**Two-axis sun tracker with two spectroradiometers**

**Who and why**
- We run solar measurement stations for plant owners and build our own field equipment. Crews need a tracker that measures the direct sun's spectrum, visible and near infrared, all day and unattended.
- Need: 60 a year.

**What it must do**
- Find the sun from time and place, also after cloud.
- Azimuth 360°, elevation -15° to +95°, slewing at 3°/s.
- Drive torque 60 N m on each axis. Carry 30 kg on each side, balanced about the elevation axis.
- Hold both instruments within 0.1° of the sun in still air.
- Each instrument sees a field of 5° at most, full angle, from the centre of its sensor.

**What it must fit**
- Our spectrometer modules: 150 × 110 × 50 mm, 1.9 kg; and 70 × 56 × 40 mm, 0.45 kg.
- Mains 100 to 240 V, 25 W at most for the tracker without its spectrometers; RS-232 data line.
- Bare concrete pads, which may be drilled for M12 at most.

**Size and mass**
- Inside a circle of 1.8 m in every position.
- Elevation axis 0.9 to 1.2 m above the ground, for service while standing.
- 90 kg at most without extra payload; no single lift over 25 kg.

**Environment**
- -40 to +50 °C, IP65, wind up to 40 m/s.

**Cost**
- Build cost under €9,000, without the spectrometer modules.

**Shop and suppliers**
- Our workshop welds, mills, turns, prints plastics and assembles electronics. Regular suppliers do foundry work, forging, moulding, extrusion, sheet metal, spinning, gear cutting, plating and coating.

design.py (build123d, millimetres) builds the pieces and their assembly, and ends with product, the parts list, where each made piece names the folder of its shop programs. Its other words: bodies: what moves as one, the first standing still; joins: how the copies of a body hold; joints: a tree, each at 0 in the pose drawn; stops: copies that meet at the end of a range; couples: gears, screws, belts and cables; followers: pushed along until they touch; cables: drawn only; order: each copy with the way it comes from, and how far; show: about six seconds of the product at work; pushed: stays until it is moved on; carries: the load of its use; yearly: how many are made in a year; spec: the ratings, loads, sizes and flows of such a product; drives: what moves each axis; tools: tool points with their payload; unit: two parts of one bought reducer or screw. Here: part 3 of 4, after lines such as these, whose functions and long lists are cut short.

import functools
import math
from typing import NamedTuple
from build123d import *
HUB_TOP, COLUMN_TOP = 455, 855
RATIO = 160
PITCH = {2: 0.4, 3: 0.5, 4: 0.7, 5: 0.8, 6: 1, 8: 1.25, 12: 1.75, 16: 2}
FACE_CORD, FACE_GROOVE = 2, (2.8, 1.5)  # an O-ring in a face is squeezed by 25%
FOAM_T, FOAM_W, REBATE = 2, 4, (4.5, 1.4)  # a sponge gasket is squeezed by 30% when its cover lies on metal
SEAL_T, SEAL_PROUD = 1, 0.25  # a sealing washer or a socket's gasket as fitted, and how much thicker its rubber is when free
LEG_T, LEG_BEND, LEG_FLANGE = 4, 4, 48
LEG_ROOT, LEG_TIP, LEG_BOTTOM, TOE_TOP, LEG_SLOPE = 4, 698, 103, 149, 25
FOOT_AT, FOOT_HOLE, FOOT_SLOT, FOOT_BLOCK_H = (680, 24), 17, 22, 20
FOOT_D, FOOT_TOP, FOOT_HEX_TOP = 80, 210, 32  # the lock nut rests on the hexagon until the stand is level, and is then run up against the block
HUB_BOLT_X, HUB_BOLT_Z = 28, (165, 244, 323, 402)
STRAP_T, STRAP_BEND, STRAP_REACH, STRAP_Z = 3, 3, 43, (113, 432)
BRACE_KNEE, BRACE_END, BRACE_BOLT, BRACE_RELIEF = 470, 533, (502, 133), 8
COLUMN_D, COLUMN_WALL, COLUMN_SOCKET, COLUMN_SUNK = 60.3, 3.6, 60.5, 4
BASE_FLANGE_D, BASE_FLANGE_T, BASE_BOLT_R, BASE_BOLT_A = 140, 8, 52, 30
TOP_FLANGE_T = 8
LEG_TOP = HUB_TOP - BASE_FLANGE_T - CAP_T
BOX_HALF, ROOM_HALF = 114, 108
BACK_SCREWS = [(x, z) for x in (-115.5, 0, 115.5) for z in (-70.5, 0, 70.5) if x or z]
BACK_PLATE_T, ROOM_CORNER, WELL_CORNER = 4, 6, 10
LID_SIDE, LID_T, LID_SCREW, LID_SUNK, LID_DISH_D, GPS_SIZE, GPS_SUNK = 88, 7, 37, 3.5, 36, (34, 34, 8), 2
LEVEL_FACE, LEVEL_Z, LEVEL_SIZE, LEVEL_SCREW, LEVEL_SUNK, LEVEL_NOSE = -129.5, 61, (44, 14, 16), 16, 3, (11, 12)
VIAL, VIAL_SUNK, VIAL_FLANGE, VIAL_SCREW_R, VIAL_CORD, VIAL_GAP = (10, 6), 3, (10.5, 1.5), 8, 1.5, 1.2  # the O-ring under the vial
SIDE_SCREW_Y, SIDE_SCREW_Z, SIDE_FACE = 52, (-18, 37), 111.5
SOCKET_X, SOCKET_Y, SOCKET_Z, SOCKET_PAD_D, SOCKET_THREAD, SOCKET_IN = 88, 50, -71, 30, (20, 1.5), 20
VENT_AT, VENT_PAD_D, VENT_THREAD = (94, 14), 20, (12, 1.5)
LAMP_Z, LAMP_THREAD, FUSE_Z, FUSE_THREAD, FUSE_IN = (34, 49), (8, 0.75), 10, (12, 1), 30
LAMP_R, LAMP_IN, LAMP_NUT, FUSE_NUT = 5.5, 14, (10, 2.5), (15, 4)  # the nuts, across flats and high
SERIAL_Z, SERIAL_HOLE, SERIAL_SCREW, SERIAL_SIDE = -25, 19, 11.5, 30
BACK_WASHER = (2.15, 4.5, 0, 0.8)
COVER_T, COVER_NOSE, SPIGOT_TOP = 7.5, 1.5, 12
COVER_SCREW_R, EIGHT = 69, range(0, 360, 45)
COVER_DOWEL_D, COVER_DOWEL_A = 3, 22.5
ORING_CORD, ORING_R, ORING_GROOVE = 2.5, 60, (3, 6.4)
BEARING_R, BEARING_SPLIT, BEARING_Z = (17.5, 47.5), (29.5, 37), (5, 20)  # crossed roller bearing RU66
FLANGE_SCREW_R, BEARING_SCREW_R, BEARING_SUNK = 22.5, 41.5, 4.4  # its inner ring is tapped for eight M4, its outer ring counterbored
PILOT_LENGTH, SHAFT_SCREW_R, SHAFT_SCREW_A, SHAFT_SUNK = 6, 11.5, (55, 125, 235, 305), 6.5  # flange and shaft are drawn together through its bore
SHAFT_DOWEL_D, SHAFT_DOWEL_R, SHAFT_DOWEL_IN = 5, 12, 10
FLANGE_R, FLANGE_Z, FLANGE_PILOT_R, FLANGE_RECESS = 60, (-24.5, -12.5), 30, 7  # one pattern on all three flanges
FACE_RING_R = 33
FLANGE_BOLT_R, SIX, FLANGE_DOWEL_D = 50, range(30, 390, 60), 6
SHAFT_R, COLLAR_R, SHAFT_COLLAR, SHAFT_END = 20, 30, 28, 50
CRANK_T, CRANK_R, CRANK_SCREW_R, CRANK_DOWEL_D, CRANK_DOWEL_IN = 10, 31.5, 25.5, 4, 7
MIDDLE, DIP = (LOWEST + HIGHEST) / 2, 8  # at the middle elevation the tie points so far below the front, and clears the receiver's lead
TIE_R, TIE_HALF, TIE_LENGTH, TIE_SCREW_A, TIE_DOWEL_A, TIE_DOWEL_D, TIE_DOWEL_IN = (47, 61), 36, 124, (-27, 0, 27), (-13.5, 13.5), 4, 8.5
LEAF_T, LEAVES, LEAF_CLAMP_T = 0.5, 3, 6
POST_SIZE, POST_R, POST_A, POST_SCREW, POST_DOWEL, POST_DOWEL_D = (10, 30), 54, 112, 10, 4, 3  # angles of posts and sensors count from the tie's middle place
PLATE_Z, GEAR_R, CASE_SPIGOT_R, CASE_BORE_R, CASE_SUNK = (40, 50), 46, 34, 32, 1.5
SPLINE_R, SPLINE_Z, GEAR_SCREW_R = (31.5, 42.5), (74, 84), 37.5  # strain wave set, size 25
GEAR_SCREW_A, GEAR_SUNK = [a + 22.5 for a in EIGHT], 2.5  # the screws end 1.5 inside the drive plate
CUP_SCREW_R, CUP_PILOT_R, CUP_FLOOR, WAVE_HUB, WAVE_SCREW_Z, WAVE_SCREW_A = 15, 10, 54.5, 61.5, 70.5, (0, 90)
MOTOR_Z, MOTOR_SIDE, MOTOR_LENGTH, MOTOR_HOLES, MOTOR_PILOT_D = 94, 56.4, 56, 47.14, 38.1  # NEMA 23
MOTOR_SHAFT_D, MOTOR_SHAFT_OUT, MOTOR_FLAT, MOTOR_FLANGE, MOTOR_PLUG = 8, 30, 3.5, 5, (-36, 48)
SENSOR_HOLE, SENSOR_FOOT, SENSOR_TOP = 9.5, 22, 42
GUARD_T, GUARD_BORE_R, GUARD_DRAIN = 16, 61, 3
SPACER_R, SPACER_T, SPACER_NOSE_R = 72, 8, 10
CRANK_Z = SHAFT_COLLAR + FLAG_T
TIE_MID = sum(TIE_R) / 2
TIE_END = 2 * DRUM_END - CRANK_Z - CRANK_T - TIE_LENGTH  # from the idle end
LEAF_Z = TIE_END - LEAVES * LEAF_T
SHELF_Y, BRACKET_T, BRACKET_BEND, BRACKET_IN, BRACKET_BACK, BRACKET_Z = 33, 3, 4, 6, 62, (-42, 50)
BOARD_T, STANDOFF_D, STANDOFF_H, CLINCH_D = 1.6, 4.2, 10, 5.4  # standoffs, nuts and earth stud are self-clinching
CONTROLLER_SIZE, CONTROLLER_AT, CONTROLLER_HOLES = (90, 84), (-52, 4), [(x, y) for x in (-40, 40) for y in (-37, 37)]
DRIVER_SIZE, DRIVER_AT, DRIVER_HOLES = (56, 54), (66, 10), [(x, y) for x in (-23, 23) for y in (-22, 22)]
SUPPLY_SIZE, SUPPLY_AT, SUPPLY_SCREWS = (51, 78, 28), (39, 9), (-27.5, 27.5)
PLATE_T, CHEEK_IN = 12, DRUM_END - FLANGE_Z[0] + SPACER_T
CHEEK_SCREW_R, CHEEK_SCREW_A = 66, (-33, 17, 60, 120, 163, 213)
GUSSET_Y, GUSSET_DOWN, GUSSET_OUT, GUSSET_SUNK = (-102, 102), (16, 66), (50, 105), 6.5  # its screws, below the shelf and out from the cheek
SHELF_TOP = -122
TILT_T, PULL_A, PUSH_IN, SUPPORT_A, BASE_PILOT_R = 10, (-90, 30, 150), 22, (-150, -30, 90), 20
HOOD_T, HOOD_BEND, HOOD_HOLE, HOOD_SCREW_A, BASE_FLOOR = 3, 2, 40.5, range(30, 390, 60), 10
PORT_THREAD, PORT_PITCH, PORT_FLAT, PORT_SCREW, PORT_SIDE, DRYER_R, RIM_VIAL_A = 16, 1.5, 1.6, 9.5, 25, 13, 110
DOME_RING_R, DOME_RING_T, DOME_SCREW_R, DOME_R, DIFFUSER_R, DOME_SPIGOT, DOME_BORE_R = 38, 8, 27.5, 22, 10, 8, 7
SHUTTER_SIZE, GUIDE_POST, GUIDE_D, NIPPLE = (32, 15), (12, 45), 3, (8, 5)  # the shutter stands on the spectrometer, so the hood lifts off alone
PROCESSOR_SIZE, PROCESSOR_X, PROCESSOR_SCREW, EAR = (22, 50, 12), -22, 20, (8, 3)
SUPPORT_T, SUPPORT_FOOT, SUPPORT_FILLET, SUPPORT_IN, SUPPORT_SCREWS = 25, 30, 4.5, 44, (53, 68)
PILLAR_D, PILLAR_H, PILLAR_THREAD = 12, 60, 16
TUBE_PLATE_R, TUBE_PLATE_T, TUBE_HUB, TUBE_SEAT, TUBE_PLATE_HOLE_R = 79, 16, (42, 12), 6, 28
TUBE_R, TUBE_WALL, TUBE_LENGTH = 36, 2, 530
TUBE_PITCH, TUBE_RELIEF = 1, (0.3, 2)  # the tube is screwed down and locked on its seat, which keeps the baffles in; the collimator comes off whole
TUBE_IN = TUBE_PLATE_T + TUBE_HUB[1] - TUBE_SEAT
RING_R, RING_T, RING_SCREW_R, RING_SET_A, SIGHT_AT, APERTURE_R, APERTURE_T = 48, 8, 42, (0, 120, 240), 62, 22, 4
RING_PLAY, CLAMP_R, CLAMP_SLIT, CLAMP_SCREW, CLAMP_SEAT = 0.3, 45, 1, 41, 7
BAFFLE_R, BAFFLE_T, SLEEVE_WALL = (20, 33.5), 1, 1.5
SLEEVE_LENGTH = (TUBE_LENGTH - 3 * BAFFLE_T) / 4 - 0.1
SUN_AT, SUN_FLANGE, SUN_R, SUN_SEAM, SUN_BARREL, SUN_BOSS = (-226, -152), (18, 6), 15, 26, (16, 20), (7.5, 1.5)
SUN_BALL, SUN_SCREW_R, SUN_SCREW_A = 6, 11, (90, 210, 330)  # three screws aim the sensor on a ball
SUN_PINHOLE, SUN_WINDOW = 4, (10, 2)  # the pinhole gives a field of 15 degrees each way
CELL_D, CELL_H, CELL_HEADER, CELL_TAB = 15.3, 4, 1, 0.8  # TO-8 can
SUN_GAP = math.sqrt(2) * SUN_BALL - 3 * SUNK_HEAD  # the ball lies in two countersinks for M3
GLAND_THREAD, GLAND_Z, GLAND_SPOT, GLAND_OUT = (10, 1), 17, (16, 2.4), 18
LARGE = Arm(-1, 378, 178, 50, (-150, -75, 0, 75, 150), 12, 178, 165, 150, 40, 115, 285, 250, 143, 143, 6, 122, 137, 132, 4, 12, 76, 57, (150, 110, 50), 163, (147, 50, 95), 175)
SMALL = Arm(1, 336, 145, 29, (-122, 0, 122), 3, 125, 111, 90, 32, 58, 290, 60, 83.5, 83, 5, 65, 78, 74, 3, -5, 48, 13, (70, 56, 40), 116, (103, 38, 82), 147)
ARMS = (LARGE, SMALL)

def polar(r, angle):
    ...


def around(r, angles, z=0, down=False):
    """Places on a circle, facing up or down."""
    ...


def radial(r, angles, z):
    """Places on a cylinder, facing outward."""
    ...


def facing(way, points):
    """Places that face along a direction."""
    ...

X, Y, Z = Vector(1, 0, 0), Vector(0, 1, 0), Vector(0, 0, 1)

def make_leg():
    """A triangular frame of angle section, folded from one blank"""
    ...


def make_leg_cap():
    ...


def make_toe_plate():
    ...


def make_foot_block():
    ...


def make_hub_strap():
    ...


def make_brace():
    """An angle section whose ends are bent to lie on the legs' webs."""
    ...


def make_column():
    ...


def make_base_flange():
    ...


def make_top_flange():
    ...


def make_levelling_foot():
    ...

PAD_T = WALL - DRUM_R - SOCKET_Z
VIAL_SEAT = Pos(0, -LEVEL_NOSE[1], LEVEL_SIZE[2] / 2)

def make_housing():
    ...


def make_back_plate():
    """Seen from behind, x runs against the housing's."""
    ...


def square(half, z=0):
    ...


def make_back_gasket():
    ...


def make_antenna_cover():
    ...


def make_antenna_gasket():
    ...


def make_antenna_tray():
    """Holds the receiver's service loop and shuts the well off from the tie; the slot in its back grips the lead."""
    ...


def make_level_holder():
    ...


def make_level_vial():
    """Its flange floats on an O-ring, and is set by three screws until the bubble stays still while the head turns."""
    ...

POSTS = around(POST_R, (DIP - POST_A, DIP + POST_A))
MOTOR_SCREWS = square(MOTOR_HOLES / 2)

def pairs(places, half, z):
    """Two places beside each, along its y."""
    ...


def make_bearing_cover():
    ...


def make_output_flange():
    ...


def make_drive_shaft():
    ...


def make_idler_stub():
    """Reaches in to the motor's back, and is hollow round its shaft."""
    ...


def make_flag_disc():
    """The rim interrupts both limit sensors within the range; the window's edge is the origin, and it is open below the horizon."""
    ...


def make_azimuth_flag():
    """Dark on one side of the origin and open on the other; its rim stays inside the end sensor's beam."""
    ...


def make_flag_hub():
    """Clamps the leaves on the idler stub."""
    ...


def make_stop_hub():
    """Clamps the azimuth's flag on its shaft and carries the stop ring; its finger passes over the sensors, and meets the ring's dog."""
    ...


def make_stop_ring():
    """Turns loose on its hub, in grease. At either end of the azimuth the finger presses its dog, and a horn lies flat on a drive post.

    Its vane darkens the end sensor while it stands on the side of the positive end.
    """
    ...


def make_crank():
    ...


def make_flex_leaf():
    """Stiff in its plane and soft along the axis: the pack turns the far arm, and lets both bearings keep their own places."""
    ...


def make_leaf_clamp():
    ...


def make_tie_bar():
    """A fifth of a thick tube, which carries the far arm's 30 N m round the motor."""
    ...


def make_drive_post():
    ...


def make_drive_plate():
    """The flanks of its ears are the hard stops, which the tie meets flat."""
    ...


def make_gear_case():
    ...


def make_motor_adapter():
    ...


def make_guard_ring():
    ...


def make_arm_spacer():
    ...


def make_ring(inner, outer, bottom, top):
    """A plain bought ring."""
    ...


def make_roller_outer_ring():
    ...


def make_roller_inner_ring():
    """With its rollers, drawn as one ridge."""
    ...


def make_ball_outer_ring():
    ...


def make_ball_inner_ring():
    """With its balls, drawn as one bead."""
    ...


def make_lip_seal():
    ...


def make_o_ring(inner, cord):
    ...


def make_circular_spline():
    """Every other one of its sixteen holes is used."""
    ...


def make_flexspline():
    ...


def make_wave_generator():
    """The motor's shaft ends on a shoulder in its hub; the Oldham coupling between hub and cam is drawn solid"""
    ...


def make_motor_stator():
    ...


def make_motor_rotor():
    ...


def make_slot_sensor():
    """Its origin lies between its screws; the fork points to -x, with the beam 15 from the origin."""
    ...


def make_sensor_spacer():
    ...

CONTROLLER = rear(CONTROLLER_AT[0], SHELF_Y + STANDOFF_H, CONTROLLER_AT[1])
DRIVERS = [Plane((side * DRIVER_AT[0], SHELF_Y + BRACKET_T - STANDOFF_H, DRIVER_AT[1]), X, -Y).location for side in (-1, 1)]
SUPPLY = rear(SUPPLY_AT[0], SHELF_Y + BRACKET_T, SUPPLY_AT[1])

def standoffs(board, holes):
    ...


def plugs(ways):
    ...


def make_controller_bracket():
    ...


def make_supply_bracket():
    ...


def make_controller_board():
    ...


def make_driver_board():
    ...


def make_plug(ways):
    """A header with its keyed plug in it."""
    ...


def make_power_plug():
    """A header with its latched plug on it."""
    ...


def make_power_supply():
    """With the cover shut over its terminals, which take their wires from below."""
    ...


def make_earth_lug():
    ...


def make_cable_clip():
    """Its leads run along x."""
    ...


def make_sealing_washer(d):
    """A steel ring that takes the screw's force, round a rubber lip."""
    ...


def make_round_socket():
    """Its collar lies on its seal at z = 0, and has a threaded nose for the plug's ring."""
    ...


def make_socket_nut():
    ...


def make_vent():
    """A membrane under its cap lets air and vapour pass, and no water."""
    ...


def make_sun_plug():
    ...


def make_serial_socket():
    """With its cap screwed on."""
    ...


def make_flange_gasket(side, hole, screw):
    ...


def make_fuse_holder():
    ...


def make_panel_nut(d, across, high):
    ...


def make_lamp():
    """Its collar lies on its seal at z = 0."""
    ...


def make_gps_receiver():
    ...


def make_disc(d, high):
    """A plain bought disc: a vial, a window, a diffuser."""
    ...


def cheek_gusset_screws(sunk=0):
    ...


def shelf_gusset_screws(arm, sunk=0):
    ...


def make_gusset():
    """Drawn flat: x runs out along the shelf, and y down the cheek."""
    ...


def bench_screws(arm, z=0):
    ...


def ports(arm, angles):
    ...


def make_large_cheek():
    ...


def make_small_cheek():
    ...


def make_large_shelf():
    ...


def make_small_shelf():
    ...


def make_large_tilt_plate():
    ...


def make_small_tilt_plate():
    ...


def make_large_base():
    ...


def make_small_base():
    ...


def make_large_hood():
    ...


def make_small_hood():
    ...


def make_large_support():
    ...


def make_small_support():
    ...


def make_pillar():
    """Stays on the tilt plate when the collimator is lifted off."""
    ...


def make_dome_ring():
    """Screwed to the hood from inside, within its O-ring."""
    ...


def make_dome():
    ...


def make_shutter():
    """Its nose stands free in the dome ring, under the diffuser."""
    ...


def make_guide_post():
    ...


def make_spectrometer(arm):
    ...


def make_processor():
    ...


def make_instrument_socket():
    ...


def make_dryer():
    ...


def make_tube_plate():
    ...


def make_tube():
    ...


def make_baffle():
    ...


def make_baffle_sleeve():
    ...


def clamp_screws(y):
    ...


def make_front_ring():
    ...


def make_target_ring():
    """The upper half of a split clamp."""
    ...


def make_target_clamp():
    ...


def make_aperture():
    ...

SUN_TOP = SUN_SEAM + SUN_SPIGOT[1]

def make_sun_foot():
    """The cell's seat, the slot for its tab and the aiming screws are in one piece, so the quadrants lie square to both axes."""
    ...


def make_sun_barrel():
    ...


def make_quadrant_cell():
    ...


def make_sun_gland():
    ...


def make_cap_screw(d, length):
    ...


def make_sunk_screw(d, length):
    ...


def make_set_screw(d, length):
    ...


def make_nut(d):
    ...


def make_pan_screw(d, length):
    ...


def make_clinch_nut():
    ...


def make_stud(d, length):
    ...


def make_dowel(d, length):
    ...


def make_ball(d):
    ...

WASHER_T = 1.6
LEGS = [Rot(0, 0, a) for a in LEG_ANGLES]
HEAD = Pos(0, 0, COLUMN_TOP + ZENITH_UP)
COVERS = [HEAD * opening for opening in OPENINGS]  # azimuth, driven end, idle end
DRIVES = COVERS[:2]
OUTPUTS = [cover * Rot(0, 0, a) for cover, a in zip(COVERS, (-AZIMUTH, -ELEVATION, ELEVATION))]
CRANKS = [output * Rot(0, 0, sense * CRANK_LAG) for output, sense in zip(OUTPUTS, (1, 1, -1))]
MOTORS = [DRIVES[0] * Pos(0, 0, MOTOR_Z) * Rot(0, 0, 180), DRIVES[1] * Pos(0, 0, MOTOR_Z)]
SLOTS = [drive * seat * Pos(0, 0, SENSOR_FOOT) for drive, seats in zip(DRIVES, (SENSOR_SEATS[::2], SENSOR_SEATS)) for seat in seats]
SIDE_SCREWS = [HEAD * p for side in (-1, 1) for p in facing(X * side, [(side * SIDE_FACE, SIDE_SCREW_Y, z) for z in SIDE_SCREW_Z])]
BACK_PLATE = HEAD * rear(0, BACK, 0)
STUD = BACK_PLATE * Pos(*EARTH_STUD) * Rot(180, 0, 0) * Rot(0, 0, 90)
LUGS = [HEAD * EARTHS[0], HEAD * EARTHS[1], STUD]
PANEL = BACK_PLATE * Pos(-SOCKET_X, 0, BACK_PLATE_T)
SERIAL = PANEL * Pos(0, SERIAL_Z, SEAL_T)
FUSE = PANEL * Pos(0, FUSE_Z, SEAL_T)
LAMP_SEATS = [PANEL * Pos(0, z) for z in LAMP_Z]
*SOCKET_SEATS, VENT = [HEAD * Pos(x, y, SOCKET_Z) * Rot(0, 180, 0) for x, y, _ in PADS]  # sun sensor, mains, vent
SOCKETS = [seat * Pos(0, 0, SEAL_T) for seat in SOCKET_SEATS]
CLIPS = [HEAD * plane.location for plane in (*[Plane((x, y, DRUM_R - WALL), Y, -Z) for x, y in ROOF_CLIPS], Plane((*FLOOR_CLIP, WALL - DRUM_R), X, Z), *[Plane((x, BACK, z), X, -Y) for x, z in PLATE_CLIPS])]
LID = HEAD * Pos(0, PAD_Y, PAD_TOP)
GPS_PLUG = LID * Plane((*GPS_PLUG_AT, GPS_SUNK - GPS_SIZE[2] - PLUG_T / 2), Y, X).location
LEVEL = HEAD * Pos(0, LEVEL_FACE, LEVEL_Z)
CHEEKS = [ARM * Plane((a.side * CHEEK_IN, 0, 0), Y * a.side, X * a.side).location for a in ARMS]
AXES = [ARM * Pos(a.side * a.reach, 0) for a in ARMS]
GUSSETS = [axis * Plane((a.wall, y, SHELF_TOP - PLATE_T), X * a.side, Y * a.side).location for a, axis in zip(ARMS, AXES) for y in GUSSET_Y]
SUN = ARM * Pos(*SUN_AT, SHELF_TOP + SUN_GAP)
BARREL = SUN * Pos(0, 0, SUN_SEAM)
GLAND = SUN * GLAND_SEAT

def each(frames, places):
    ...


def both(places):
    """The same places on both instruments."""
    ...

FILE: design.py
def level(height):
    return both(lambda arm: [Pos(0, 0, height(arm))])


def at(places, piece):
    return [place * piece for place in places]


if __name__ == "__main__":
    left, right = AXES
    leg_face = LEG_T / 2 + STRAP_T
    bolts = [(HUB_BOLT_X, z) for z in HUB_BOLT_Z] + [BRACE_BOLT]
    supports = lambda arm: [Rot(0, 0, a) * Rot(90, 0, 0) for a in SUPPORT_A]
    socket = lambda arm: ports(arm, [arm.port_a])
    dryer = lambda arm: ports(arm, [arm.dryer_a])
    hood_screws = lambda arm: around(arm.hood_screw_r, HOOD_SCREW_A, arm.base_top + HOOD_T)
    boards = [(CONTROLLER, CONTROLLER_HOLES), *[(driver, DRIVER_HOLES) for driver in DRIVERS]]
    assembly = Compound(children=[
        *at(LEGS, make_leg()),  # Leg
        *at(each(LEGS, [Pos(0, 0, LEG_TOP)]), make_leg_cap()),  # Leg cap
        *at(each(LEGS, [Plane((LEG_TIP, -LEG_T / 2, LEG_BOTTOM), Y, X).location]), make_toe_plate()),  # Toe plate
        *at(each(LEGS, [Pos(*FOOT_AT, LEG_BOTTOM)]), make_foot_block()),  # Foot block
        *at(each(LEGS, [Pos(*FOOT_AT)]), make_levelling_foot()),  # Levelling foot
        *at(each(LEGS, [Pos(*FOOT_AT, FOOT_HEX_TOP)]), make_nut(16)),  # Foot nut
        *at(each(LEGS, [Rot(0, 0, 60)]), make_hub_strap()),  # Hub strap
        *at(each(LEGS, [Rot(0, 0, 60)]), make_brace()),  # Brace
        *at(each(LEGS, facing(-Y, [(x, -leg_face, z) for x, z in bolts])), make_cap_screw(8, 20)),  # Tripod bolt
        *at(each(LEGS, facing(Y, [(x, leg_face, z) for x, z in bolts])), make_nut(8)),  # Tripod nut
        LEGS[0] * Pos(0, 0, HUB_TOP - BASE_FLANGE_T) * make_base_flange(),  # Base flange-1
        Pos(0, 0, HUB_TOP - COLUMN_SUNK) * make_column(),  # Column-1
        OUTPUTS[0] * Pos(0, 0, FLANGE_Z[0]) * make_top_flange(),  # Top flange-1
        *at(each(LEGS, around(BASE_BOLT_R, [-BASE_BOLT_A], HUB_TOP)), make_cap_screw(8, 25)),  # Column bolt
        *at(each(LEGS, around(BASE_BOLT_R, [-BASE_BOLT_A], LEG_TOP, down=True)), make_nut(8)),  # Column nut
        *at(each(LEGS, around(BASE_BOLT_R, [BASE_BOLT_A], LEG_TOP, down=True)), make_cap_screw(8, 16)),  # Column screw
        *at(each(OUTPUTS[:1], around(FLANGE_BOLT_R, SIX, FLANGE_Z[0] - TOP_FLANGE_T, down=True)), make_cap_screw(8, 20)),  # Head bolt

        HEAD * make_housing(),  # Housing-1
        *at(COVERS, make_bearing_cover()),  # Bearing cover
        *at(each(COVERS, around(COVER_SCREW_R, [COVER_DOWEL_A], -4)), make_dowel(COVER_DOWEL_D, 10)),  # Cover dowel
        *at(each(COVERS[:1], around(COVER_SCREW_R, EIGHT, 4.5 - COVER_T, down=True)) + each(COVERS[1:], around(COVER_SCREW_R, EIGHT[::2], 4.5 - COVER_T, down=True)), make_cap_screw(4, 10)),  # Cover screw
        *at(each(COVERS, [Pos(0, 0, sum(ORING_GROOVE) / 2)]), make_o_ring(ORING_R, ORING_CORD)),  # Cover O-ring
        *at(COVERS, make_lip_seal()),  # Lip seal
        *at(COVERS, make_roller_outer_ring()),  # Roller outer ring
        *at(OUTPUTS, make_roller_inner_ring()),  # Roller inner ring
        *at(each(COVERS, around(BEARING_SCREW_R, GEAR_SCREW_A, BEARING_Z[1] - BEARING_SUNK)), make_cap_screw(4, 20)),  # Bearing screw
        *at(OUTPUTS, make_output_flange()),  # Output flange
        *at(each(OUTPUTS, [Pos(0, 0, FLANGE_Z[0] + FACE_GROOVE[1] / 2)]), make_o_ring(FACE_RING_R, FACE_CORD)),  # Flange O-ring
        *at(each(OUTPUTS, around(FLANGE_BOLT_R, [0], FLANGE_Z[0] - 7.5)), make_dowel(FLANGE_DOWEL_D, 16)),  # Flange dowel
        *at(each(OUTPUTS, around(FLANGE_SCREW_R, EIGHT, FLANGE_Z[0] + FLANGE_RECESS, down=True)), make_cap_screw(4, 35)),  # Flange screw
        *at(each(OUTPUTS, around(SHAFT_SCREW_R, SHAFT_SCREW_A, FLANGE_Z[0] + FLANGE_RECESS + SHAFT_SUNK, down=True)), make_cap_screw(6, 40)),  # Shaft screw
        *at(each(OUTPUTS, around(SHAFT_DOWEL_R, [0], BEARING_Z[1] - PILOT_LENGTH + SHAFT_DOWEL_IN, down=True)), make_dowel(SHAFT_DOWEL_D, 20)),  # Shaft dowel
        *at(OUTPUTS[:2], make_drive_shaft()),  # Drive shaft
        OUTPUTS[2] * make_idler_stub(),  # Idler stub-1
        *at([CRANKS[k] * around(CRANK_SCREW_R, [0], z - CRANK_DOWEL_IN)[0] for k, z in enumerate((SHAFT_COLLAR, SHAFT_COLLAR, LEAF_Z))], make_dowel(CRANK_DOWEL_D, 16)),  # Crank dowel
        CRANKS[0] * Pos(0, 0, SHAFT_COLLAR) * make_azimuth_flag(),  # Azimuth flag-1
        CRANKS[1] * Pos(0, 0, SHAFT_COLLAR) * make_flag_disc(),  # Flag disc-1
        CRANKS[0] * Pos(0, 0, CRANK_Z) * make_stop_hub(),  # Stop hub-1
        DRIVES[0] * Pos(0, 0, CRANK_Z) * Rot(0, 0, DIP) * make_stop_ring(),  # Stop ring-1
        CRANKS[2] * Pos(0, 0, TIE_END) * make_flag_hub(),  # Flag hub-1
        CRANKS[1] * Pos(0, 0, CRANK_Z) * make_crank(),  # Crank-1
        *at(each(CRANKS[:2], around(CRANK_SCREW_R, GEAR_SCREW_A, CRANK_Z + CRANK_T)), make_sunk_screw(4, 18)),  # Crank screw
        CRANKS[1] * Pos(0, 0, CRANK_Z + CRANK_T) * make_tie_bar(),  # Tie bar-1

        *at([CRANKS[2] * Pos(0, 0, LEAF_Z + k * LEAF_T) for k in range(LEAVES)], make_flex_leaf()),  # Flex leaf
        CRANKS[2] * Pos(0, 0, LEAF_Z - LEAF_CLAMP_T) * make_leaf_clamp(),  # Leaf clamp-1
        *at(each(CRANKS[2:], around(CRANK_SCREW_R, GEAR_SCREW_A, TIE_END + CRANK_T)), make_sunk_screw(4, 20)),  # Leaf screw
        *at([CRANKS[k] * p for k, z in ((1, CRANK_Z + CRANK_T), (2, TIE_END)) for p in around(TIE_MID, TIE_DOWEL_A, z + TIE_DOWEL_IN, down=True)], make_dowel(TIE_DOWEL_D, 16)),  # Tie dowel
        *at([CRANKS[k] * p for k, z in ((1, CRANK_Z), (2, LEAF_Z - LEAF_CLAMP_T)) for p in around(TIE_MID, TIE_SCREW_A, z, down=True)], make_cap_screw(6, 20)),  # Tie screw
        *at(SLOTS, make_slot_sensor()),  # Slot sensor
        *at(pairs(SLOTS, SENSOR_HOLE, SPIGOT_TOP - SENSOR_FOOT), make_sensor_spacer()),  # Sensor spacer
        *at(pairs(SLOTS, SENSOR_HOLE, 3), make_cap_screw(3, 20)),  # Sensor screw
        *at(pairs(each(DRIVES, POSTS), POST_DOWEL, SPIGOT_TOP - 5), make_dowel(POST_DOWEL_D, 10)),  # Post dowel
        *at(each(each(DRIVES, POSTS), [Pos(0, 0, SPIGOT_TOP)]), make_drive_post()),  # Drive post
        *at(DRIVES, make_drive_plate()),  # Drive plate
        *at(pairs(each(DRIVES, POSTS), POST_SCREW, PLATE_Z[1]), make_cap_screw(5, 50)),  # Post screw
        *at(DRIVES, make_ball_outer_ring()),  # Ball outer ring
        *at(DRIVES, make_ball_inner_ring()),  # Ball inner ring
        *at(DRIVES, make_gear_case()),  # Gear case
        *at(OUTPUTS[:2], make_flexspline()),  # Flexspline
        *at(each(OUTPUTS[:2], around(CUP_SCREW_R, EIGHT, CUP_FLOOR)), make_cap_screw(5, 12)),  # Cup screw
        *at(DRIVES, make_circular_spline()),  # Circular spline
        *at(each(MOTORS, [Pos(0, 0, -MOTOR_Z)]), make_wave_generator()),  # Wave generator
        *at(each(MOTORS, radial(MOTOR_FLAT + 8, WAVE_SCREW_A, WAVE_SCREW_Z - MOTOR_Z)), make_set_screw(4, 8)),  # Wave screw
        *at(DRIVES, make_motor_adapter()),  # Motor adapter
        *at(each(DRIVES, around(GEAR_SCREW_R, GEAR_SCREW_A, MOTOR_Z - GEAR_SUNK)), make_cap_screw(4, 50)),  # Gear screw
        *at(MOTORS, make_motor_stator()),  # Motor stator
        *at(MOTORS, make_motor_rotor()),  # Motor rotor
        *at(each(MOTORS, [Pos(0, 0, MOTOR_FLANGE) * p for p in MOTOR_SCREWS]), make_cap_screw(4, 12)),  # Motor screw
        *at(COVERS[1:], make_guard_ring()),  # Guard ring
        *at(each(COVERS[1:], around(COVER_SCREW_R, EIGHT[1::2], 5.5 - COVER_T - GUARD_T, down=True)), make_cap_screw(4, 25)),  # Guard screw

        HEAD * make_controller_bracket(),  # Controller bracket-1
        HEAD * make_supply_bracket(),  # Supply bracket-1
        *at(each(SIDE_SCREWS, [Pos(0, 0, ROOM_HALF - BRACKET_T - SIDE_FACE) * Rot(180, 0, 0)]), make_clinch_nut()),  # Bracket nut
        *at(SIDE_SCREWS, make_sealing_washer(4)),  # Sealing washer
        *at(each(SIDE_SCREWS, [Pos(0, 0, SEAL_T)]), make_cap_screw(4, 10)),  # Bracket screw
        *at([HEAD * p for place, holes in boards for p in standoffs(place, holes)], make_ring(1.5, STANDOFF_D / 2, 0, STANDOFF_H)),  # Standoff
        HEAD * CONTROLLER * make_controller_board(),  # Controller board-1
        *at(each([HEAD], DRIVERS), make_driver_board()),  # Driver board
        *at([HEAD * place * Pos(x, y, BOARD_T) for place, holes in boards for x, y in holes], make_cap_screw(3, 6)),  # Board screw
        *at([HEAD * p for _, p in plugs(2)], make_power_plug()),  # Power plug
        *at([HEAD * p for _, p in plugs(3)], make_plug(3)),  # Three-way plug
        *at([HEAD * p for _, p in plugs(4)], make_plug(4)),  # Four-way plug
        *at([HEAD * p for _, p in plugs(6)], make_plug(6)),  # Six-way plug
        *at([HEAD * p for _, p in plugs(7)], make_plug(7)),  # Seven-way plug
        *at([HEAD * p for _, p in plugs(10)], make_plug(10)),  # Ten-way plug
        HEAD * SUPPLY * make_power_supply(),  # Power supply-1
        *at(each([HEAD * SUPPLY], facing(-Z, [(0, y, -BRACKET_T) for y in SUPPLY_SCREWS])), make_cap_screw(3, 6)),  # Supply screw
        *at(LUGS, make_earth_lug()),  # Earth lug
        *at(each(LUGS, [Pos(0, 0, 1)]), make_ring(2.15, 4, 0, 0.5)),  # Toothed washer
        *at(each(LUGS[:2], [Pos(0, 0, 1.5)]), make_cap_screw(4, 8)),  # Earth screw
        STUD * Pos(0, 0, -BACK_PLATE_T) * make_stud(4, 10),  # Earth stud-1
        STUD * Pos(0, 0, 1.5) * make_nut(4),  # Earth nut-1
        *at(CLIPS, make_cable_clip()),  # Cable clip
        VENT * make_vent(),  # Vent-1
        *at(SOCKET_SEATS, make_ring(SOCKET_THREAD[0] / 2, 13, 0, SEAL_T + SEAL_PROUD)),  # Socket seal
        *at(each(SOCKET_SEATS, facing(-Z, [(0, 0, -PAD_T)])), make_socket_nut()),  # Socket nut
        SOCKETS[0] * make_round_socket(),  # Sun socket-1
        SOCKETS[1] * make_round_socket(),  # Mains socket-1
        SOCKETS[0] * make_sun_plug(),  # Sun plug-1
        BACK_PLATE * Pos(0, 0, -REBATE[1]) * make_back_gasket(),  # Back gasket-1
        BACK_PLATE * make_back_plate(),  # Back plate-1
        *at([BACK_PLATE * Pos(x, z, BACK_PLATE_T) for x, z in BACK_SCREWS], make_ring(*BACK_WASHER)),  # Back washer
        *at([BACK_PLATE * Pos(x, z, BACK_PLATE_T + BACK_WASHER[3]) for x, z in BACK_SCREWS], make_cap_screw(4, 12)),  # Back screw
        PANEL * Pos(0, SERIAL_Z) * make_flange_gasket(SERIAL_SIDE, SERIAL_HOLE, SERIAL_SCREW),  # Socket gasket-1
        SERIAL * make_serial_socket(),  # Serial socket-1
        *at(each([SERIAL], square(SERIAL_SCREW, 3)), make_sealing_washer(3)),  # Serial washer
        *at(each([SERIAL], square(SERIAL_SCREW, 3 + SEAL_T)), make_pan_screw(3, 10)),  # Serial screw
        PANEL * Pos(0, FUSE_Z) * make_ring(FUSE_THREAD[0] / 2, 8, 0, SEAL_T + SEAL_PROUD),  # Fuse seal-1
        FUSE * make_fuse_holder(),  # Fuse holder-1
        PANEL * Pos(0, FUSE_Z, -BACK_PLATE_T) * Rot(180, 0, 0) * make_panel_nut(FUSE_THREAD[0], *FUSE_NUT),  # Fuse nut-1
        *at(LAMP_SEATS, make_ring(LAMP_THREAD[0] / 2, LAMP_R, 0, SEAL_T + SEAL_PROUD)),  # Lamp seal
        *at(each(LAMP_SEATS, [Pos(0, 0, SEAL_T)]), make_lamp()),  # Lamp
        *at(each(LAMP_SEATS, [Pos(0, 0, -BACK_PLATE_T) * Rot(180, 0, 0)]), make_panel_nut(LAMP_THREAD[0], *LAMP_NUT)),  # Lamp nut
        LID * make_antenna_tray(),  # Antenna tray-1
        LID * Pos(0, 0, -REBATE[1]) * make_antenna_gasket(),  # Antenna gasket-1
        LID * make_antenna_cover(),  # Antenna cover-1
        LID * Pos(0, 0, GPS_SUNK) * make_gps_receiver(),  # GPS receiver-1
        GPS_PLUG * make_plug(4),  # Receiver plug-1
        *at(each([LID], square(LID_SCREW, LID_T - LID_SUNK)), make_cap_screw(3, 10)),  # Antenna screw
        LEVEL * make_level_holder(),  # Level holder-1
        LEVEL * VIAL_SEAT * Pos(0, 0, VIAL_GAP / 2) * make_o_ring(VIAL[0] / 2, VIAL_CORD),  # Vial O-ring-1
        LEVEL * VIAL_SEAT * Pos(0, 0, VIAL_GAP) * make_level_vial(),  # Level vial-1
        *at(each([LEVEL * VIAL_SEAT], around(VIAL_SCREW_R, PULL_A, VIAL_GAP + VIAL_FLANGE[1])), make_cap_screw(2, 8)),  # Vial screw
        *at(each([LEVEL], facing(-Y, [(x, LEVEL_SUNK - LEVEL_SIZE[1], 0) for x in (-LEVEL_SCREW, LEVEL_SCREW)])), make_cap_screw(3, 16)),  # Level screw

        *at(OUTPUTS[1:], make_arm_spacer()),  # Arm spacer
        *at(each(OUTPUTS[1:], around(FLANGE_BOLT_R, SIX, FLANGE_Z[0] - SPACER_T, down=True)), make_sunk_screw(8, 20)),  # Spacer screw
        CHEEKS[0] * make_large_cheek(),  # Large cheek-1
        CHEEKS[1] * make_small_cheek(),  # Small cheek-1
        *at(each(CHEEKS, around(CHEEK_SCREW_R, CHEEK_SCREW_A, PLATE_T)), make_sunk_screw(6, 20)),  # Cheek screw
        left * make_large_shelf(),  # Large shelf-1
        right * make_small_shelf(),  # Small shelf-1
        *at([place * p for arm, place in zip(ARMS, CHEEKS) for p in facing(-Z, [(x, SHELF_TOP - PLATE_T / 2, 0) for x in arm.shelf_screws])], make_sunk_screw(6, 25)),  # Shelf screw
        *at(GUSSETS, make_gusset()),  # Gusset
        *at([p for arm, place, axis in zip(ARMS, CHEEKS, AXES) for p in each([place], cheek_gusset_screws(GUSSET_SUNK)) + each([axis], shelf_gusset_screws(arm, GUSSET_SUNK))], make_cap_screw(6, 20)),  # Gusset screw
        left * make_large_tilt_plate(),  # Large tilt plate-1
        right * make_small_tilt_plate(),  # Small tilt plate-1
        *at(each([left], around(LARGE.pull_r - PUSH_IN, PULL_A, LARGE.tilt_top - TILT_T - 25, down=True)), make_set_screw(8, 25)),  # Long push screw
        *at(each([right], around(SMALL.pull_r - PUSH_IN, PULL_A, SMALL.tilt_top - TILT_T - 16, down=True)), make_set_screw(8, 16)),  # Short push screw
        *at(both(lambda a: around(a.pull_r, PULL_A, a.tilt_top)), make_ring(4.2, 8, 0, WASHER_T)),  # Pull washer
        *at(each([left], around(LARGE.pull_r, PULL_A, LARGE.tilt_top + WASHER_T)), make_cap_screw(8, 35)),  # Long pull screw
        *at(each([right], around(SMALL.pull_r, PULL_A, SMALL.tilt_top + WASHER_T)), make_cap_screw(8, 25)),  # Short pull screw
        left * make_large_base(),  # Large base-1
        right * make_small_base(),  # Small base-1
        *at(each([left], around(LARGE.fix_r, (0, 180), LARGE.base_top)), make_cap_screw(LARGE.fix_d, 50)),  # Large base screw
        *at(each([right], around(SMALL.fix_r, (0, 180), SMALL.base_top)), make_cap_screw(SMALL.fix_d, 40)),  # Small base screw
        *at(both(socket), make_flange_gasket(PORT_SIDE, PORT_THREAD, PORT_SCREW)),  # Port gasket
        *at(each(both(socket), [Pos(0, 0, SEAL_T)]), make_instrument_socket()),  # Instrument socket
        *at(each(both(socket), square(PORT_SCREW, SEAL_T + 2.5)), make_pan_screw(3, 10)),  # Port screw
        *at(both(lambda a: around(a.vial_r, [RIM_VIAL_A], a.base_top + 1 - VIAL[1])), make_disc(*VIAL)),  # Instrument vial
        *at(both(dryer), make_ring(PORT_THREAD / 2, DRYER_R - 1, 0, SEAL_T + SEAL_PROUD)),  # Dryer seal
        *at(each(both(dryer), [Pos(0, 0, SEAL_T)]), make_dryer()),  # Dryer
        left * Pos(0, 0, LARGE.floor) * make_spectrometer(LARGE),  # Infrared spectrometer-1
        right * Pos(0, 0, SMALL.floor) * make_spectrometer(SMALL),  # Visible spectrometer-1
        *at(both(lambda a: bench_screws(a, a.floor + EAR[1])), make_cap_screw(3, 8)),  # Spectrometer screw
        *at(both(lambda a: [Pos(PROCESSOR_X, 0, a.bench_top)]), make_processor()),  # Processor
        *at(both(lambda a: [Pos(PROCESSOR_X, y, a.bench_top + EAR[1]) for y in (-PROCESSOR_SCREW, PROCESSOR_SCREW)]), make_cap_screw(3, 8)),  # Processor screw
        left * Pos(0, 0, LARGE.base_top - FACE_GROOVE[1] / 2) * make_o_ring(LARGE.seal_r, FACE_CORD),  # Large O-ring-1
        right * Pos(0, 0, SMALL.base_top - FACE_GROOVE[1] / 2) * make_o_ring(SMALL.seal_r, FACE_CORD),  # Small O-ring-1
        left * make_large_hood(),  # Large hood-1
        right * make_small_hood(),  # Small hood-1
        *at(each([left], hood_screws(LARGE)), make_cap_screw(LARGE.hood_screw_d, 10)),  # Large hood screw
        *at(each([right], hood_screws(SMALL)), make_cap_screw(SMALL.hood_screw_d, 10)),  # Small hood screw
        *at(level(lambda a: a.hood_top), make_dome_ring()),  # Dome ring
        *at(level(lambda a: a.hood_top + FACE_GROOVE[1] / 2), make_o_ring(FACE_RING_R, FACE_CORD)),  # Dome O-ring
        *at(both(lambda a: around(DOME_SCREW_R, PULL_A, a.hood_top - HOOD_T, down=True)), make_cap_screw(3, 8)),  # Dome screw
        *at(level(lambda a: a.hood_top + DOME_RING_T - 3), make_disc(2 * DIFFUSER_R, 3)),  # Diffuser
        *at(level(lambda a: a.hood_top + DOME_RING_T - 1.5), make_dome()),  # Dome
        *at(level(lambda a: a.post_z), make_guide_post()),  # Guide post
        *at(level(lambda a: a.post_z + NIPPLE[1] + 0.5), make_disc(GUIDE_D, GUIDE_POST[1] - 2 * NIPPLE[1] - 1)),  # Light guide
        *at(level(lambda a: a.shutter_z), make_shutter()),  # Shutter
        *at(both(lambda a: around(a.support_r, SUPPORT_A, a.tilt_top)), make_pillar()),  # Pillar
        *at(both(lambda a: around(a.support_r, SUPPORT_A, a.tilt_top - TILT_T, down=True)), make_sunk_screw(6, 20)),  # Pillar foot screw
        *at(each([left], supports(LARGE)), make_large_support()),  # Large support
        *at(each([right], supports(SMALL)), make_small_support()),  # Small support
        *at(both(lambda a: around(a.support_r, SUPPORT_A, a.tilt_top + PILLAR_H + SUPPORT_FOOT)), make_ring(3.2, 6, 0, WASHER_T)),  # Pillar washer
        *at(both(lambda a: around(a.support_r, SUPPORT_A, a.tilt_top + PILLAR_H + SUPPORT_FOOT + WASHER_T)), make_cap_screw(6, 45)),  # Pillar screw
        *at(level(lambda a: a.plate_z), make_tube_plate()),  # Tube plate
        *at(both(lambda a: [p for r in SUPPORT_SCREWS for p in around(r, SUPPORT_A, a.plate_z + TUBE_PLATE_T + 12.5)]), make_cap_screw(5, 25)),  # Support screw
        *at(level(lambda a: a.plate_z + TUBE_SEAT), make_tube()),  # Tube
        *at(both(lambda a: [Pos(0, 0, a.plate_z + TUBE_SEAT + k * (SLEEVE_LENGTH + BAFFLE_T)) for k in range(4)]), make_baffle_sleeve()),  # Baffle sleeve
        *at(both(lambda a: [Pos(0, 0, a.plate_z + TUBE_SEAT + k * (SLEEVE_LENGTH + BAFFLE_T) + SLEEVE_LENGTH) for k in range(3)]), make_baffle()),  # Baffle
        *at(level(lambda a: a.mouth - a.target), make_target_ring()),  # Target ring
        *at(level(lambda a: a.mouth - a.target), make_target_clamp()),  # Target clamp
        *at(each(level(lambda a: a.mouth - a.target), clamp_screws(-CLAMP_SEAT)), make_cap_screw(3, 16)),  # Target screw
        *at(level(lambda a: a.mouth), make_front_ring()),  # Front ring
        *at(both(lambda a: radial(TUBE_R + 12, RING_SET_A, a.mouth - RING_T / 2)), make_set_screw(4, 12)),  # Ring screw
        *at(level(lambda a: a.mouth), make_aperture()),  # Aperture
        *at(both(lambda a: around(RING_SCREW_R, SIX, a.mouth + APERTURE_T)), make_sunk_screw(3, 10)),  # Aperture screw
        SUN * Pos(0, 0, -SUN_GAP / 2) * make_ball(SUN_BALL),  # Sun sensor ball-1
        SUN * make_sun_foot(),  # Sun sensor foot-1
        BARREL * make_sun_barrel(),  # Sun sensor barrel-1
        SUN * Pos(0, 0, SUN_TOP - CELL_HEADER) * make_quadrant_cell(),  # Quadrant cell-1
        BARREL * Pos(0, 0, SUN_BARREL[1] - SUN_WINDOW[1]) * make_disc(*SUN_WINDOW),  # Sun window-1
        GLAND * make_sun_gland(),  # Sun gland-1
        *at(each([SUN], around(SUN_SCREW_R, SUN_SCREW_A, -SUN_GAP - PLATE_T, down=True)), make_cap_screw(4, 20)),  # Sun sensor screw
    ])


# ---- The product

WHITE, BRIGHT, GREY, BLACK, STAINLESS = "white paint", "aluminium", "#8d8880 anodised aluminium", "black plastic", "stainless steel"
STEEL, ALLOY, SHEET, FREE_STAINLESS = "mild steel S235", "aluminium 6061-T6", "aluminium 5052-H32", "stainless steel 303"
MADE = {
    (STEEL, WHITE): ["Leg", "Leg cap", "Toe plate", "Foot block", "Hub strap", "Brace", "Base flange", "Column", "Top flange"],
    ("structural steel S355", "zinc steel"): ["Crank", "Tie bar", "Leaf clamp"],
    ("stainless spring steel 301", STAINLESS): ["Flex leaf"],
    ("aluminium 7075-T6", BRIGHT): ["Output flange"],
    ("aluminium A356", WHITE): ["Housing"],
    (ALLOY, WHITE): ["Bearing cover", "Level holder", "Large base", "Small base"],
    (ALLOY, BRIGHT): ["Drive post", "Motor adapter", "Guard ring", "Arm spacer", "Large tilt plate", "Small tilt plate", "Dome ring", "Tube plate", "Front ring", "Aperture", "Sun sensor foot", "Sun sensor barrel",
                      "Idler stub", "Guide post"],
    (ALLOY, GREY): ["Large cheek", "Small cheek", "Large shelf", "Small shelf", "Gusset", "Drive plate", "Stop ring"],
    (ALLOY, "#b4b4aa anodised aluminium"): ["Large support", "Small support", "Target ring", "Target clamp"],
    (ALLOY, "#7cb83c anodised aluminium"): ["Gear case"],
    ("aluminium 6063-T6", "#a4adb4 anodised aluminium"): ["Tube"],
    ("aluminium 6063-T6", "black paint"): ["Baffle sleeve"],
    (SHEET, "black paint"): ["Baffle"],
    (SHEET, WHITE): ["Back plate"],
    (SHEET, BRIGHT): ["Controller bracket", "Supply bracket"],
    ("aluminium 3003-H14", WHITE): ["Large hood", "Small hood"],
    (FREE_STAINLESS, STAINLESS): ["Drive shaft", "Flag hub", "Stop hub", "Pillar"],
    ("stainless steel 304", STAINLESS): ["Flag disc", "Azimuth flag"],
    ("foam", "grey rubber"): ["Back gasket", "Antenna gasket"],  # closed-cell silicone sponge
    ("acrylic", "#1c7cc4 plastic"): ["Antenna cover"],
    ("PA12", BLACK): ["Antenna tray"],
    ("FR4", "green plastic"): ["Controller board", "Driver board"],
}
# The screws of the drive train are class 12.9 (10.9 if countersunk), all others stainless A4-80.
# All but the aiming screws and those of covers and earth go in with thread locker.
HIGH_TENSILE = ["Shaft screw", "Flange screw", "Bearing screw", "Crank screw", "Leaf screw", "Tie screw", "Post screw", "Cup screw", "Gear screw", "Motor screw", "Wave screw"]
STANDARD = {
    "ISO4762 M8x16": ["Column screw"], "ISO4762 M8x20": ["Tripod bolt", "Head bolt"], "ISO4762 M8x25": ["Column bolt", "Short pull screw"], "ISO4762 M8x35": ["Long pull screw"],
    "ISO4762 M6x20": ["Tie screw", "Gusset screw"], "ISO4762 M6x40": ["Shaft screw"], "ISO4762 M6x45": ["Pillar screw"], "ISO4762 M6x50": ["Large base screw"],
    "ISO4762 M5x12": ["Cup screw"], "ISO4762 M5x25": ["Support screw"], "ISO4762 M5x40": ["Small base screw"], "ISO4762 M5x50": ["Post screw"],
    "ISO4762 M4x8": ["Earth screw"], "ISO4762 M4x10": ["Cover screw", "Bracket screw", "Large hood screw"], "ISO4762 M4x12": ["Motor screw", "Back screw"],
    "ISO4762 M4x20": ["Bearing screw", "Sun sensor screw"], "ISO4762 M4x25": ["Guard screw"], "ISO4762 M4x35": ["Flange screw"], "ISO4762 M4x50": ["Gear screw"],
    "ISO4762 M3x6": ["Board screw", "Supply screw"], "ISO4762 M3x8": ["Dome screw", "Spectrometer screw", "Processor screw"], "ISO4762 M3x10": ["Antenna screw", "Small hood screw"],
    "ISO4762 M3x16": ["Level screw", "Target screw"], "ISO4762 M3x20": ["Sensor screw"], "ISO4762 M2x8": ["Vial screw"], "ISO7045 M3x10": ["Serial screw", "Port screw"],
    "ISO10642 M8x20": ["Spacer screw"], "ISO10642 M6x20": ["Cheek screw", "Pillar foot screw"], "ISO10642 M6x25": ["Shelf screw"],
    "ISO10642 M4x18": ["Crank screw"], "ISO10642 M4x20": ["Leaf screw"], "ISO10642 M3x10": ["Aperture screw"],
    "ISO4026 M8x25": ["Long push screw"], "ISO4026 M8x16": ["Short push screw"], "ISO4026 M4x8": ["Wave screw"], "ISO4026 M4x12": ["Ring screw"],
    "ISO4032 M4": ["Earth nut"], "ISO4032 M8": ["Tripod nut", "Column nut"], "ISO4032 M16": ["Foot nut"], "ISO7089 M8": ["Pull washer"], "ISO7089 M6": ["Pillar washer"], "ISO7089 M4": ["Back washer"],
    "ISO2338 3x10": ["Cover dowel", "Post dowel"], "ISO2338 4x16": ["Tie dowel", "Crank dowel"], "ISO2338 5x20": ["Shaft dowel"], "ISO2338 6x16": ["Flange dowel"],
    "BALL 6": ["Sun sensor ball"], "STANDOFF M3x10": ["Standoff"], "CLINCH M4": ["Bracket nut"],
}


def thread(male, d, start, end, pitch=None):
    return {"male": male, "d": d, "pitch": pitch or PITCH[d], "from": list(start), "to": list(end)}


def stud(d, start, end, pitch=None):
    return thread(True, d, (0, 0, start), (0, 0, end), pitch)


def unit(name, material, finish, grams, *threads):
    return {"bought": name, "material": material, "finish": finish, "grams": grams, **({"threads": list(threads)} if threads else {})}


def o_ring(inner, cord=FACE_CORD):
    return {"bought": f"ORING {2 * inner:g}x{cord}", "material": "silicone", "finish": "black rubber"}


MOTOR = "stepper motor NEMA 23, 1.8 degrees, 2 A, 1.9 ohm, 1.4 N m, double shaft, front shaft 8 x 30 with two flats, front bearing locked for 100 N of thrust"
GEAR = f"strain wave reducer component set with Oldham coupling, size 25, {RATIO} : 1, 67 N m, 176 N m peak"
ROLLER = "crossed roller bearing RU66, 35 x 95 x 15, eight M4 on 45 and eight counterbores on 83"  # bearings, motors and gear sets are each bought whole, and listed by their moving parts
BALL = "ball bearing 6808-2RS C3, 40 x 52 x 7"
socket_thread = stud(SOCKET_THREAD[0], -4, 3 - SOCKET_IN, SOCKET_THREAD[1])
nut_thread = lambda size, high: thread(False, size[0], (0, 0, 0), (0, 0, high), size[1])
bench_threads = lambda arm: [stud(NIPPLE[0], arm.post_z - arm.floor, arm.post_z - arm.floor + NIPPLE[1]),
                             *[thread(False, 3, (PROCESSOR_X, y, arm.bench[2]), (PROCESSOR_X, y, arm.bench[2] - 6)) for y in (-PROCESSOR_SCREW, PROCESSOR_SCREW)]]
THREADS = {"Tube": [stud(2 * TUBE_R, 0, TUBE_IN + 2, TUBE_PITCH)],
           "Tube plate": [thread(False, 2 * TUBE_R, (0, 0, TUBE_SEAT + TUBE_IN), (0, 0, TUBE_SEAT + TUBE_RELIEF[1]), TUBE_PITCH)]}
UNITS = {
    "Levelling foot": unit("levelling foot M16 x 180, disc 80", "stainless steel 304", STAINLESS, 520, stud(16, FOOT_HEX_TOP, FOOT_TOP)),
    "Cover O-ring": o_ring(ORING_R, ORING_CORD), "Flange O-ring": o_ring(FACE_RING_R), "Dome O-ring": o_ring(FACE_RING_R), "Large O-ring": o_ring(LARGE.seal_r), "Small O-ring": o_ring(SMALL.seal_r),
    "Vial O-ring": o_ring(VIAL[0] / 2, VIAL_CORD),
    "Lip seal": unit("radial shaft seal 58 x 72 x 8, low temperature", "rubber NBR", "black rubber", 18),
    "Roller outer ring": unit(ROLLER, "bearing steel 100Cr6", "steel", 370),
    "Roller inner ring": unit(ROLLER, "bearing steel 100Cr6", "steel", 250, *[thread(False, 4, *[(*polar(FLANGE_SCREW_R, a), z) for z in BEARING_Z]) for a in EIGHT]),
    "Ball outer ring": unit(BALL, "bearing steel 100Cr6", "steel", 18),
    "Ball inner ring": unit(BALL, "bearing steel 100Cr6", "steel", 15),
    "Circular spline": unit(GEAR, "alloy steel 42CrMo4", "steel", 180),
    "Flexspline": unit(GEAR, "alloy steel 42CrMo4", "steel", 65),
    "Wave generator": unit(GEAR, "alloy steel 42CrMo4", "steel", 175, *[thread(False, 4, *[(*polar(r, a), WAVE_SCREW_Z) for r in (13, MOTOR_SHAFT_D / 2)]) for a in WAVE_SCREW_A]),
    "Motor stator": unit(MOTOR, "steel DC01", "#c82820 paint", 500),
    "Motor rotor": unit(MOTOR, "steel C45", "steel", 200),
    "Slot sensor": unit("slotted optical sensor 5 V, slot 5, with its plug", "PC", BLACK, 4),
    "Sensor spacer": unit("hexagon spacer 3.2 x 5.5 x 10", "brass C360", "nickel", 1.5),
    "Power plug": unit("JST VH header and plug, 2 ways, 10 A", "PA6", "white plastic", 1.5),
    "Receiver plug": unit("JST XH side-entry header and plug, 4 ways, 3 A", "PA6", "white plastic", 1.2),
    "Three-way plug": unit("JST XH header and plug, 3 ways, 3 A", "PA6", "white plastic", 1),
    "Four-way plug": unit("JST XH header and plug, 4 ways, 3 A", "PA6", "white plastic", 1.2),
    "Six-way plug": unit("JST XH header and plug, 6 ways, 3 A", "PA6", "white plastic", 1.6),
    "Seven-way plug": unit("JST XH header and plug, 7 ways, 3 A", "PA6", "white plastic", 1.8),
    "Ten-way plug": unit("JST XH header and plug, 10 ways, 3 A", "PA6", "white plastic", 2.4),
    "Power supply": unit("enclosed power supply 100-240 V to 24 V 25 W, with terminal cover", SHEET, BRIGHT, 200, *[thread(False, 3, (0, y, 0), (0, y, 4)) for y in SUPPLY_SCREWS]),
    "Earth lug": unit("earth ring terminal M4", "copper", "tin", 1),
    "Sealing washer": unit("bonded sealing washer M4", "rubber NBR", "black rubber", 0.2),  # this and the next are rubber bonded in a stainless ring
    "Serial washer": unit("bonded sealing washer M3", "rubber NBR", "black rubber", 0.15),
    "Earth stud": {"bought": "STUD M4x10", "finish": WHITE},  # its head is flush, and sealed over by the plate's paint
    "Cable clip": unit("self-adhesive cable clip for 6 mm", "PA6", "white plastic", 0.8),
    "Vent": unit("membrane vent plug M12 x 1.5 with its O-ring, IP68", "PA6", BLACK, 3, stud(VENT_THREAD[0], 0, -PAD_T, VENT_THREAD[1])),
    "Socket seal": unit("flat seal for a panel socket M20", "silicone", "black rubber", 0.3),
    "Socket nut": unit("slotted ring nut M20 x 1.5", "brass C360", "nickel", 8, nut_thread(SOCKET_THREAD, 5)),
    "Fuse seal": unit("flat seal for the fuse holder", "silicone", "black rubber", 0.1),
    "Fuse nut": unit("panel nut M12 x 1", "brass C360", "nickel", 3, nut_thread(FUSE_THREAD, FUSE_NUT[1])),
    "Lamp seal": unit("flat seal for a panel lamp M8", "silicone", "black rubber", 0.1),
    "Lamp nut": unit("panel nut M8 x 0.75", "brass C360", "nickel", 1, nut_thread(LAMP_THREAD, LAMP_NUT[1])),
    "Dryer seal": unit("flat seal 16 x 24 for the dryer", "rubber EPDM", "black rubber", 0.4),

    "Port gasket": unit("flange gasket for the 8 pin socket", "silicone", "black rubber", 0.5),
    "Toothed washer": unit("toothed lock washer DIN 6798 A, M4", "stainless steel 304", STAINLESS, 0.1),
    "Socket gasket": unit("flange gasket for the 4 pin socket", "silicone", "black rubber", 0.5),
    "Sun socket": unit("round panel socket M20 for a D hole, 6 pins, IP67", "PA6-GF30", BLACK, 14, socket_thread, stud(18, 4, 14, 1)),
    "Mains socket": unit("round mains inlet socket M20 for a D hole, 250 V 5 A, live, neutral and earth, IP67", "PA6-GF30 V0", BLACK, 14, socket_thread),
    "Sun plug": unit("round cable plug, 6 pins, IP67", "PA6-GF30", BLACK, 24, thread(False, 18, (0, 0, 5), (0, 0, 14), 1)),
    "Serial socket": unit("round flange socket, 4 pins, IP67, with chained cap", "PA6-GF30", BLACK, 18),
    "Fuse holder": unit("panel fuse holder 5 x 20 for a D hole, with fuse 2 A 250 V, IP67", "PA6-GF30 V0", BLACK, 8, stud(FUSE_THREAD[0], -2, -11, FUSE_THREAD[1])),
    "Lamp": unit("panel LED indicator M8, 5 V 10 mA, IP67", "brass C360", "chrome", 4, stud(LAMP_THREAD[0], 0, -LAMP_IN, LAMP_THREAD[1])),
    "GPS receiver": unit("GPS receiver module with patch antenna, 5 V 40 mA", "FR4", "#c8b89c plastic", 16),
    "Level vial": unit("bull's-eye level vial 10 x 6 with flange 21", "acrylic", "#c8e060 plastic", 1),
    "Instrument vial": unit("bull's-eye level vial 10 x 6", "acrylic", "#c8e060 plastic", 0.5),
    "Instrument socket": unit("round flange socket 16, 8 pins, IP67", "PA6-GF30", BLACK, 12),
    "Dryer": unit("desiccant cartridge M16, IP67", ALLOY, "#788290 anodised aluminium", 20, stud(PORT_THREAD, 0, -9, PORT_PITCH)),
    "Infrared spectrometer": unit("grating spectrometer module 900-1700 nm, cooled diode array", ALLOY, "black paint", 1900, *bench_threads(LARGE)),
    "Visible spectrometer": unit("grating spectrometer module 350-1100 nm, diode array", ALLOY, "black paint", 450, *bench_threads(SMALL)),
    "Processor": unit("spectrometer read-out module 12 V", ALLOY, BRIGHT, 40),
    "Diffuser": unit("opal glass diffuser 20 x 3", "glass", "white plastic", 2),
    "Dome": unit("quartz dome 44 x 2", "glass", "clear", 12),
    "Shutter": unit("optical shutter 5 V with an M8 nipple", ALLOY, "black paint", 35, stud(NIPPLE[0], -SHUTTER_SIZE[1], -SHUTTER_SIZE[1] - NIPPLE[1])),
    "Light guide": unit("rigid quartz fibre rod 3 x 34", "glass", "clear", 0.5),
    "Quadrant cell": unit("four-quadrant silicon photodiode sensor, common cathode, TO-8", "steel DC01", "nickel", 3),
    "Sun window": unit("glass window 10 x 2", "glass", "clear", 0.4),
    "Sun gland": unit("cable gland M10 x 1 for 4 to 6.5 mm, IP68", "brass C360", "nickel", 10, stud(GLAND_THREAD[0], 0, -6, GLAND_THREAD[1])),
}


def copies(name, count, first=1):
    return [f"{name}-{k}" for k in range(first, first + count)]


def batch(name, count, k):
    """The k-th set of so many copies."""
    return copies(name, count, k * count + 1)


def way(place, local=Z):
    """A direction of a place, in the product's frame."""
    return [round(v, 5) for v in (place * Pos(local)).position - place.position]


def point(place, x=0, y=0, z=0):
    return [round(v, 3) for v in (place * Pos(x, y, z)).position]


def put(names, direction, travel):
    return {"put": [names] if isinstance(names, str) else names, "from": list(direction), "travel": travel}


def group(name, first, *steps):
    return {"group": name, "steps": [{"put": [first] if isinstance(first, str) else first}, *steps]}


def one_by_one(names, places, travel):
    return [put(name, way(place), travel) for name, place in zip(names, places)]


def from_below(names, places):
    """Screws that are brought in from the side, and then up."""
    return [{"put": [name], "path": [[0, 0, -30], [round(4 * v, 3) for v in point(place)[:2]] + [0]]} for name, place in zip(names, places)]


def tripod_steps():
    steps = []
    for k, leg in enumerate(LEGS, 1):
        steps += [group(f"foot {k}", f"Levelling foot-{k}", put(f"Foot nut-{k}", Z, 190)),
                  group(f"leg {k}", f"Leg-{k}", put(f"Leg cap-{k}", Z, 30), put(f"Foot block-{k}", -Z, 30), put(f"Toe plate-{k}", way(leg, X), 30), put(f"@foot {k}", -Z, 140))]
    steps += [put(f"@leg {k}", way(leg, X), 120) for k, leg in enumerate(LEGS, 1)]
    between = [way(leg * Rot(0, 0, 60), X) for leg in LEGS]
    steps += [put(f"Hub strap-{k + 1}", between[k], 90) for k in range(3)]
    for hub in (True, False):
        for k, leg in enumerate(LEGS):
            part = slice(0, 4) if hub else slice(4, 5)
            steps += [put(batch("Tripod bolt", 5, k)[part], way(leg, -Y), 30), put(batch("Tripod nut", 5, k)[part], way(leg, Y), 20)]
        steps += [put(f"Brace-{k + 1}", between[k], 160) for k in range(3) if hub]
    return [*steps, group("column", "Column-1", put("Base flange-1", -Z, 20), put("Top flange-1", Z, 20)), put("@column", Z, 30),
            put(copies("Column bolt", 3), Z, 35), put(copies("Column nut", 3), -Z, 20), *from_below(copies("Column screw", 3), each(LEGS, around(BASE_BOLT_R, [BASE_BOLT_A])))]


def cover_steps(k):
    inward = way(COVERS[k])
    return [put(f"Lip seal-{k + 1}", way(COVERS[k], -Z), 20), put(f"Cover O-ring-{k + 1}", inward, 20), put([f"Roller outer ring-{k + 1}", f"Roller inner ring-{k + 1}"], inward, 20),
            put(batch("Bearing screw", 8, k), inward, 25)]


def flange_steps(k):
    """The shaft's end and its dowel are in sight through the bearing when the flange goes on."""
    n, outward = k + 1, way(COVERS[k], -Z)
    return [group(f"flange {n}", f"Output flange-{n}", put([f"Flange dowel-{n}", f"Flange O-ring-{n}"], outward, 20)), put(f"@flange {n}", outward, 35),
            put(batch("Shaft screw", 4, k), outward, 60), put(batch("Flange screw", 8, k), outward, 50)]


def shaft_steps(k, name):
    return group(f"shaft {k + 1}", name, put(f"Shaft dowel-{k + 1}", way(COVERS[k], -Z), 20), put(f"Crank dowel-{k + 1}", way(COVERS[k]), 20))


def cartridge_steps(k):
    n, inward, outward = k + 1, way(COVERS[k]), way(COVERS[k], -Z)
    sensors = range(2, 5) if k else range(2)
    yoke = [group("yoke", "Tie bar-1", put(batch("Tie dowel", 2, 0), outward, 20), put(batch("Tie dowel", 2, 1), inward, 20), put("Crank-1", outward, 20), put(batch("Tie screw", 3, 0), outward, 30)),
            shaft_steps(2, "Idler stub-1"),
            group("idler", "@shaft 3", *[put(leaf, outward, 20) for leaf in copies("Flex leaf", LEAVES)], put("Flag hub-1", outward, 20), put(copies("Leaf screw", 8), outward, 25))]
    idler = [put("@idler", inward, 30), put("Leaf clamp-1", inward, 20), put(batch("Tie screw", 3, 1), inward, 30)]
    return [group(f"plate {n}", f"Drive plate-{n}", put([f"Ball outer ring-{n}", f"Ball inner ring-{n}"], inward, 20)),
            group(f"motor {n}", [f"Motor stator-{n}", f"Motor rotor-{n}"], put(f"Motor adapter-{n}", outward, 40), put(batch("Motor screw", 4, k), inward, 70), put(f"Wave generator-{n}", outward, 25),
                  *one_by_one(batch("Wave screw", 2, k), each(MOTORS[k:n], radial(0, WAVE_SCREW_A, 0)), 15)),
            shaft_steps(k, f"Drive shaft-{n}"), *(yoke if k else []),
            group(f"cartridge {n}", f"Bearing cover-{n}", put(batch("Post dowel", 4, k), inward, 15), *cover_steps(k), put(f"@shaft {n}", inward, 25), *flange_steps(k),
                  put("Flag disc-1" if k else "Azimuth flag-1", inward, 35), *[put(name, inward, 40) for name in (["@yoke"] if k else ["Stop ring-1", "Stop hub-1"])], put(batch("Crank screw", 8, k), inward, 40),
                  *[step for s in sensors for step in (put(batch("Sensor spacer", 2, s), inward, 30), put(f"Slot sensor-{s + 1}", way(SLOTS[s], X), 40), put(batch("Sensor screw", 2, s), inward, 40))],
                  put(batch("Drive post", 2, k), inward, 50), put(f"@plate {n}", inward, 200), put(batch("Post screw", 4, k), inward, 60), put(f"Gear case-{n}", inward, 190),
                  put(f"Flexspline-{n}", inward, 190), put(batch("Cup screw", 8, k), inward, 50), put(f"Circular spline-{n}", inward, 160), put(f"@motor {n}", inward, 170),
                  put(batch("Gear screw", 8, k), inward, 140), *(idler if k else []))]


PLUG_NAMES = {2: "Power plug", 3: "Three-way plug", 4: "Four-way plug", 6: "Six-way plug", 7: "Seven-way plug", 10: "Ten-way plug"}
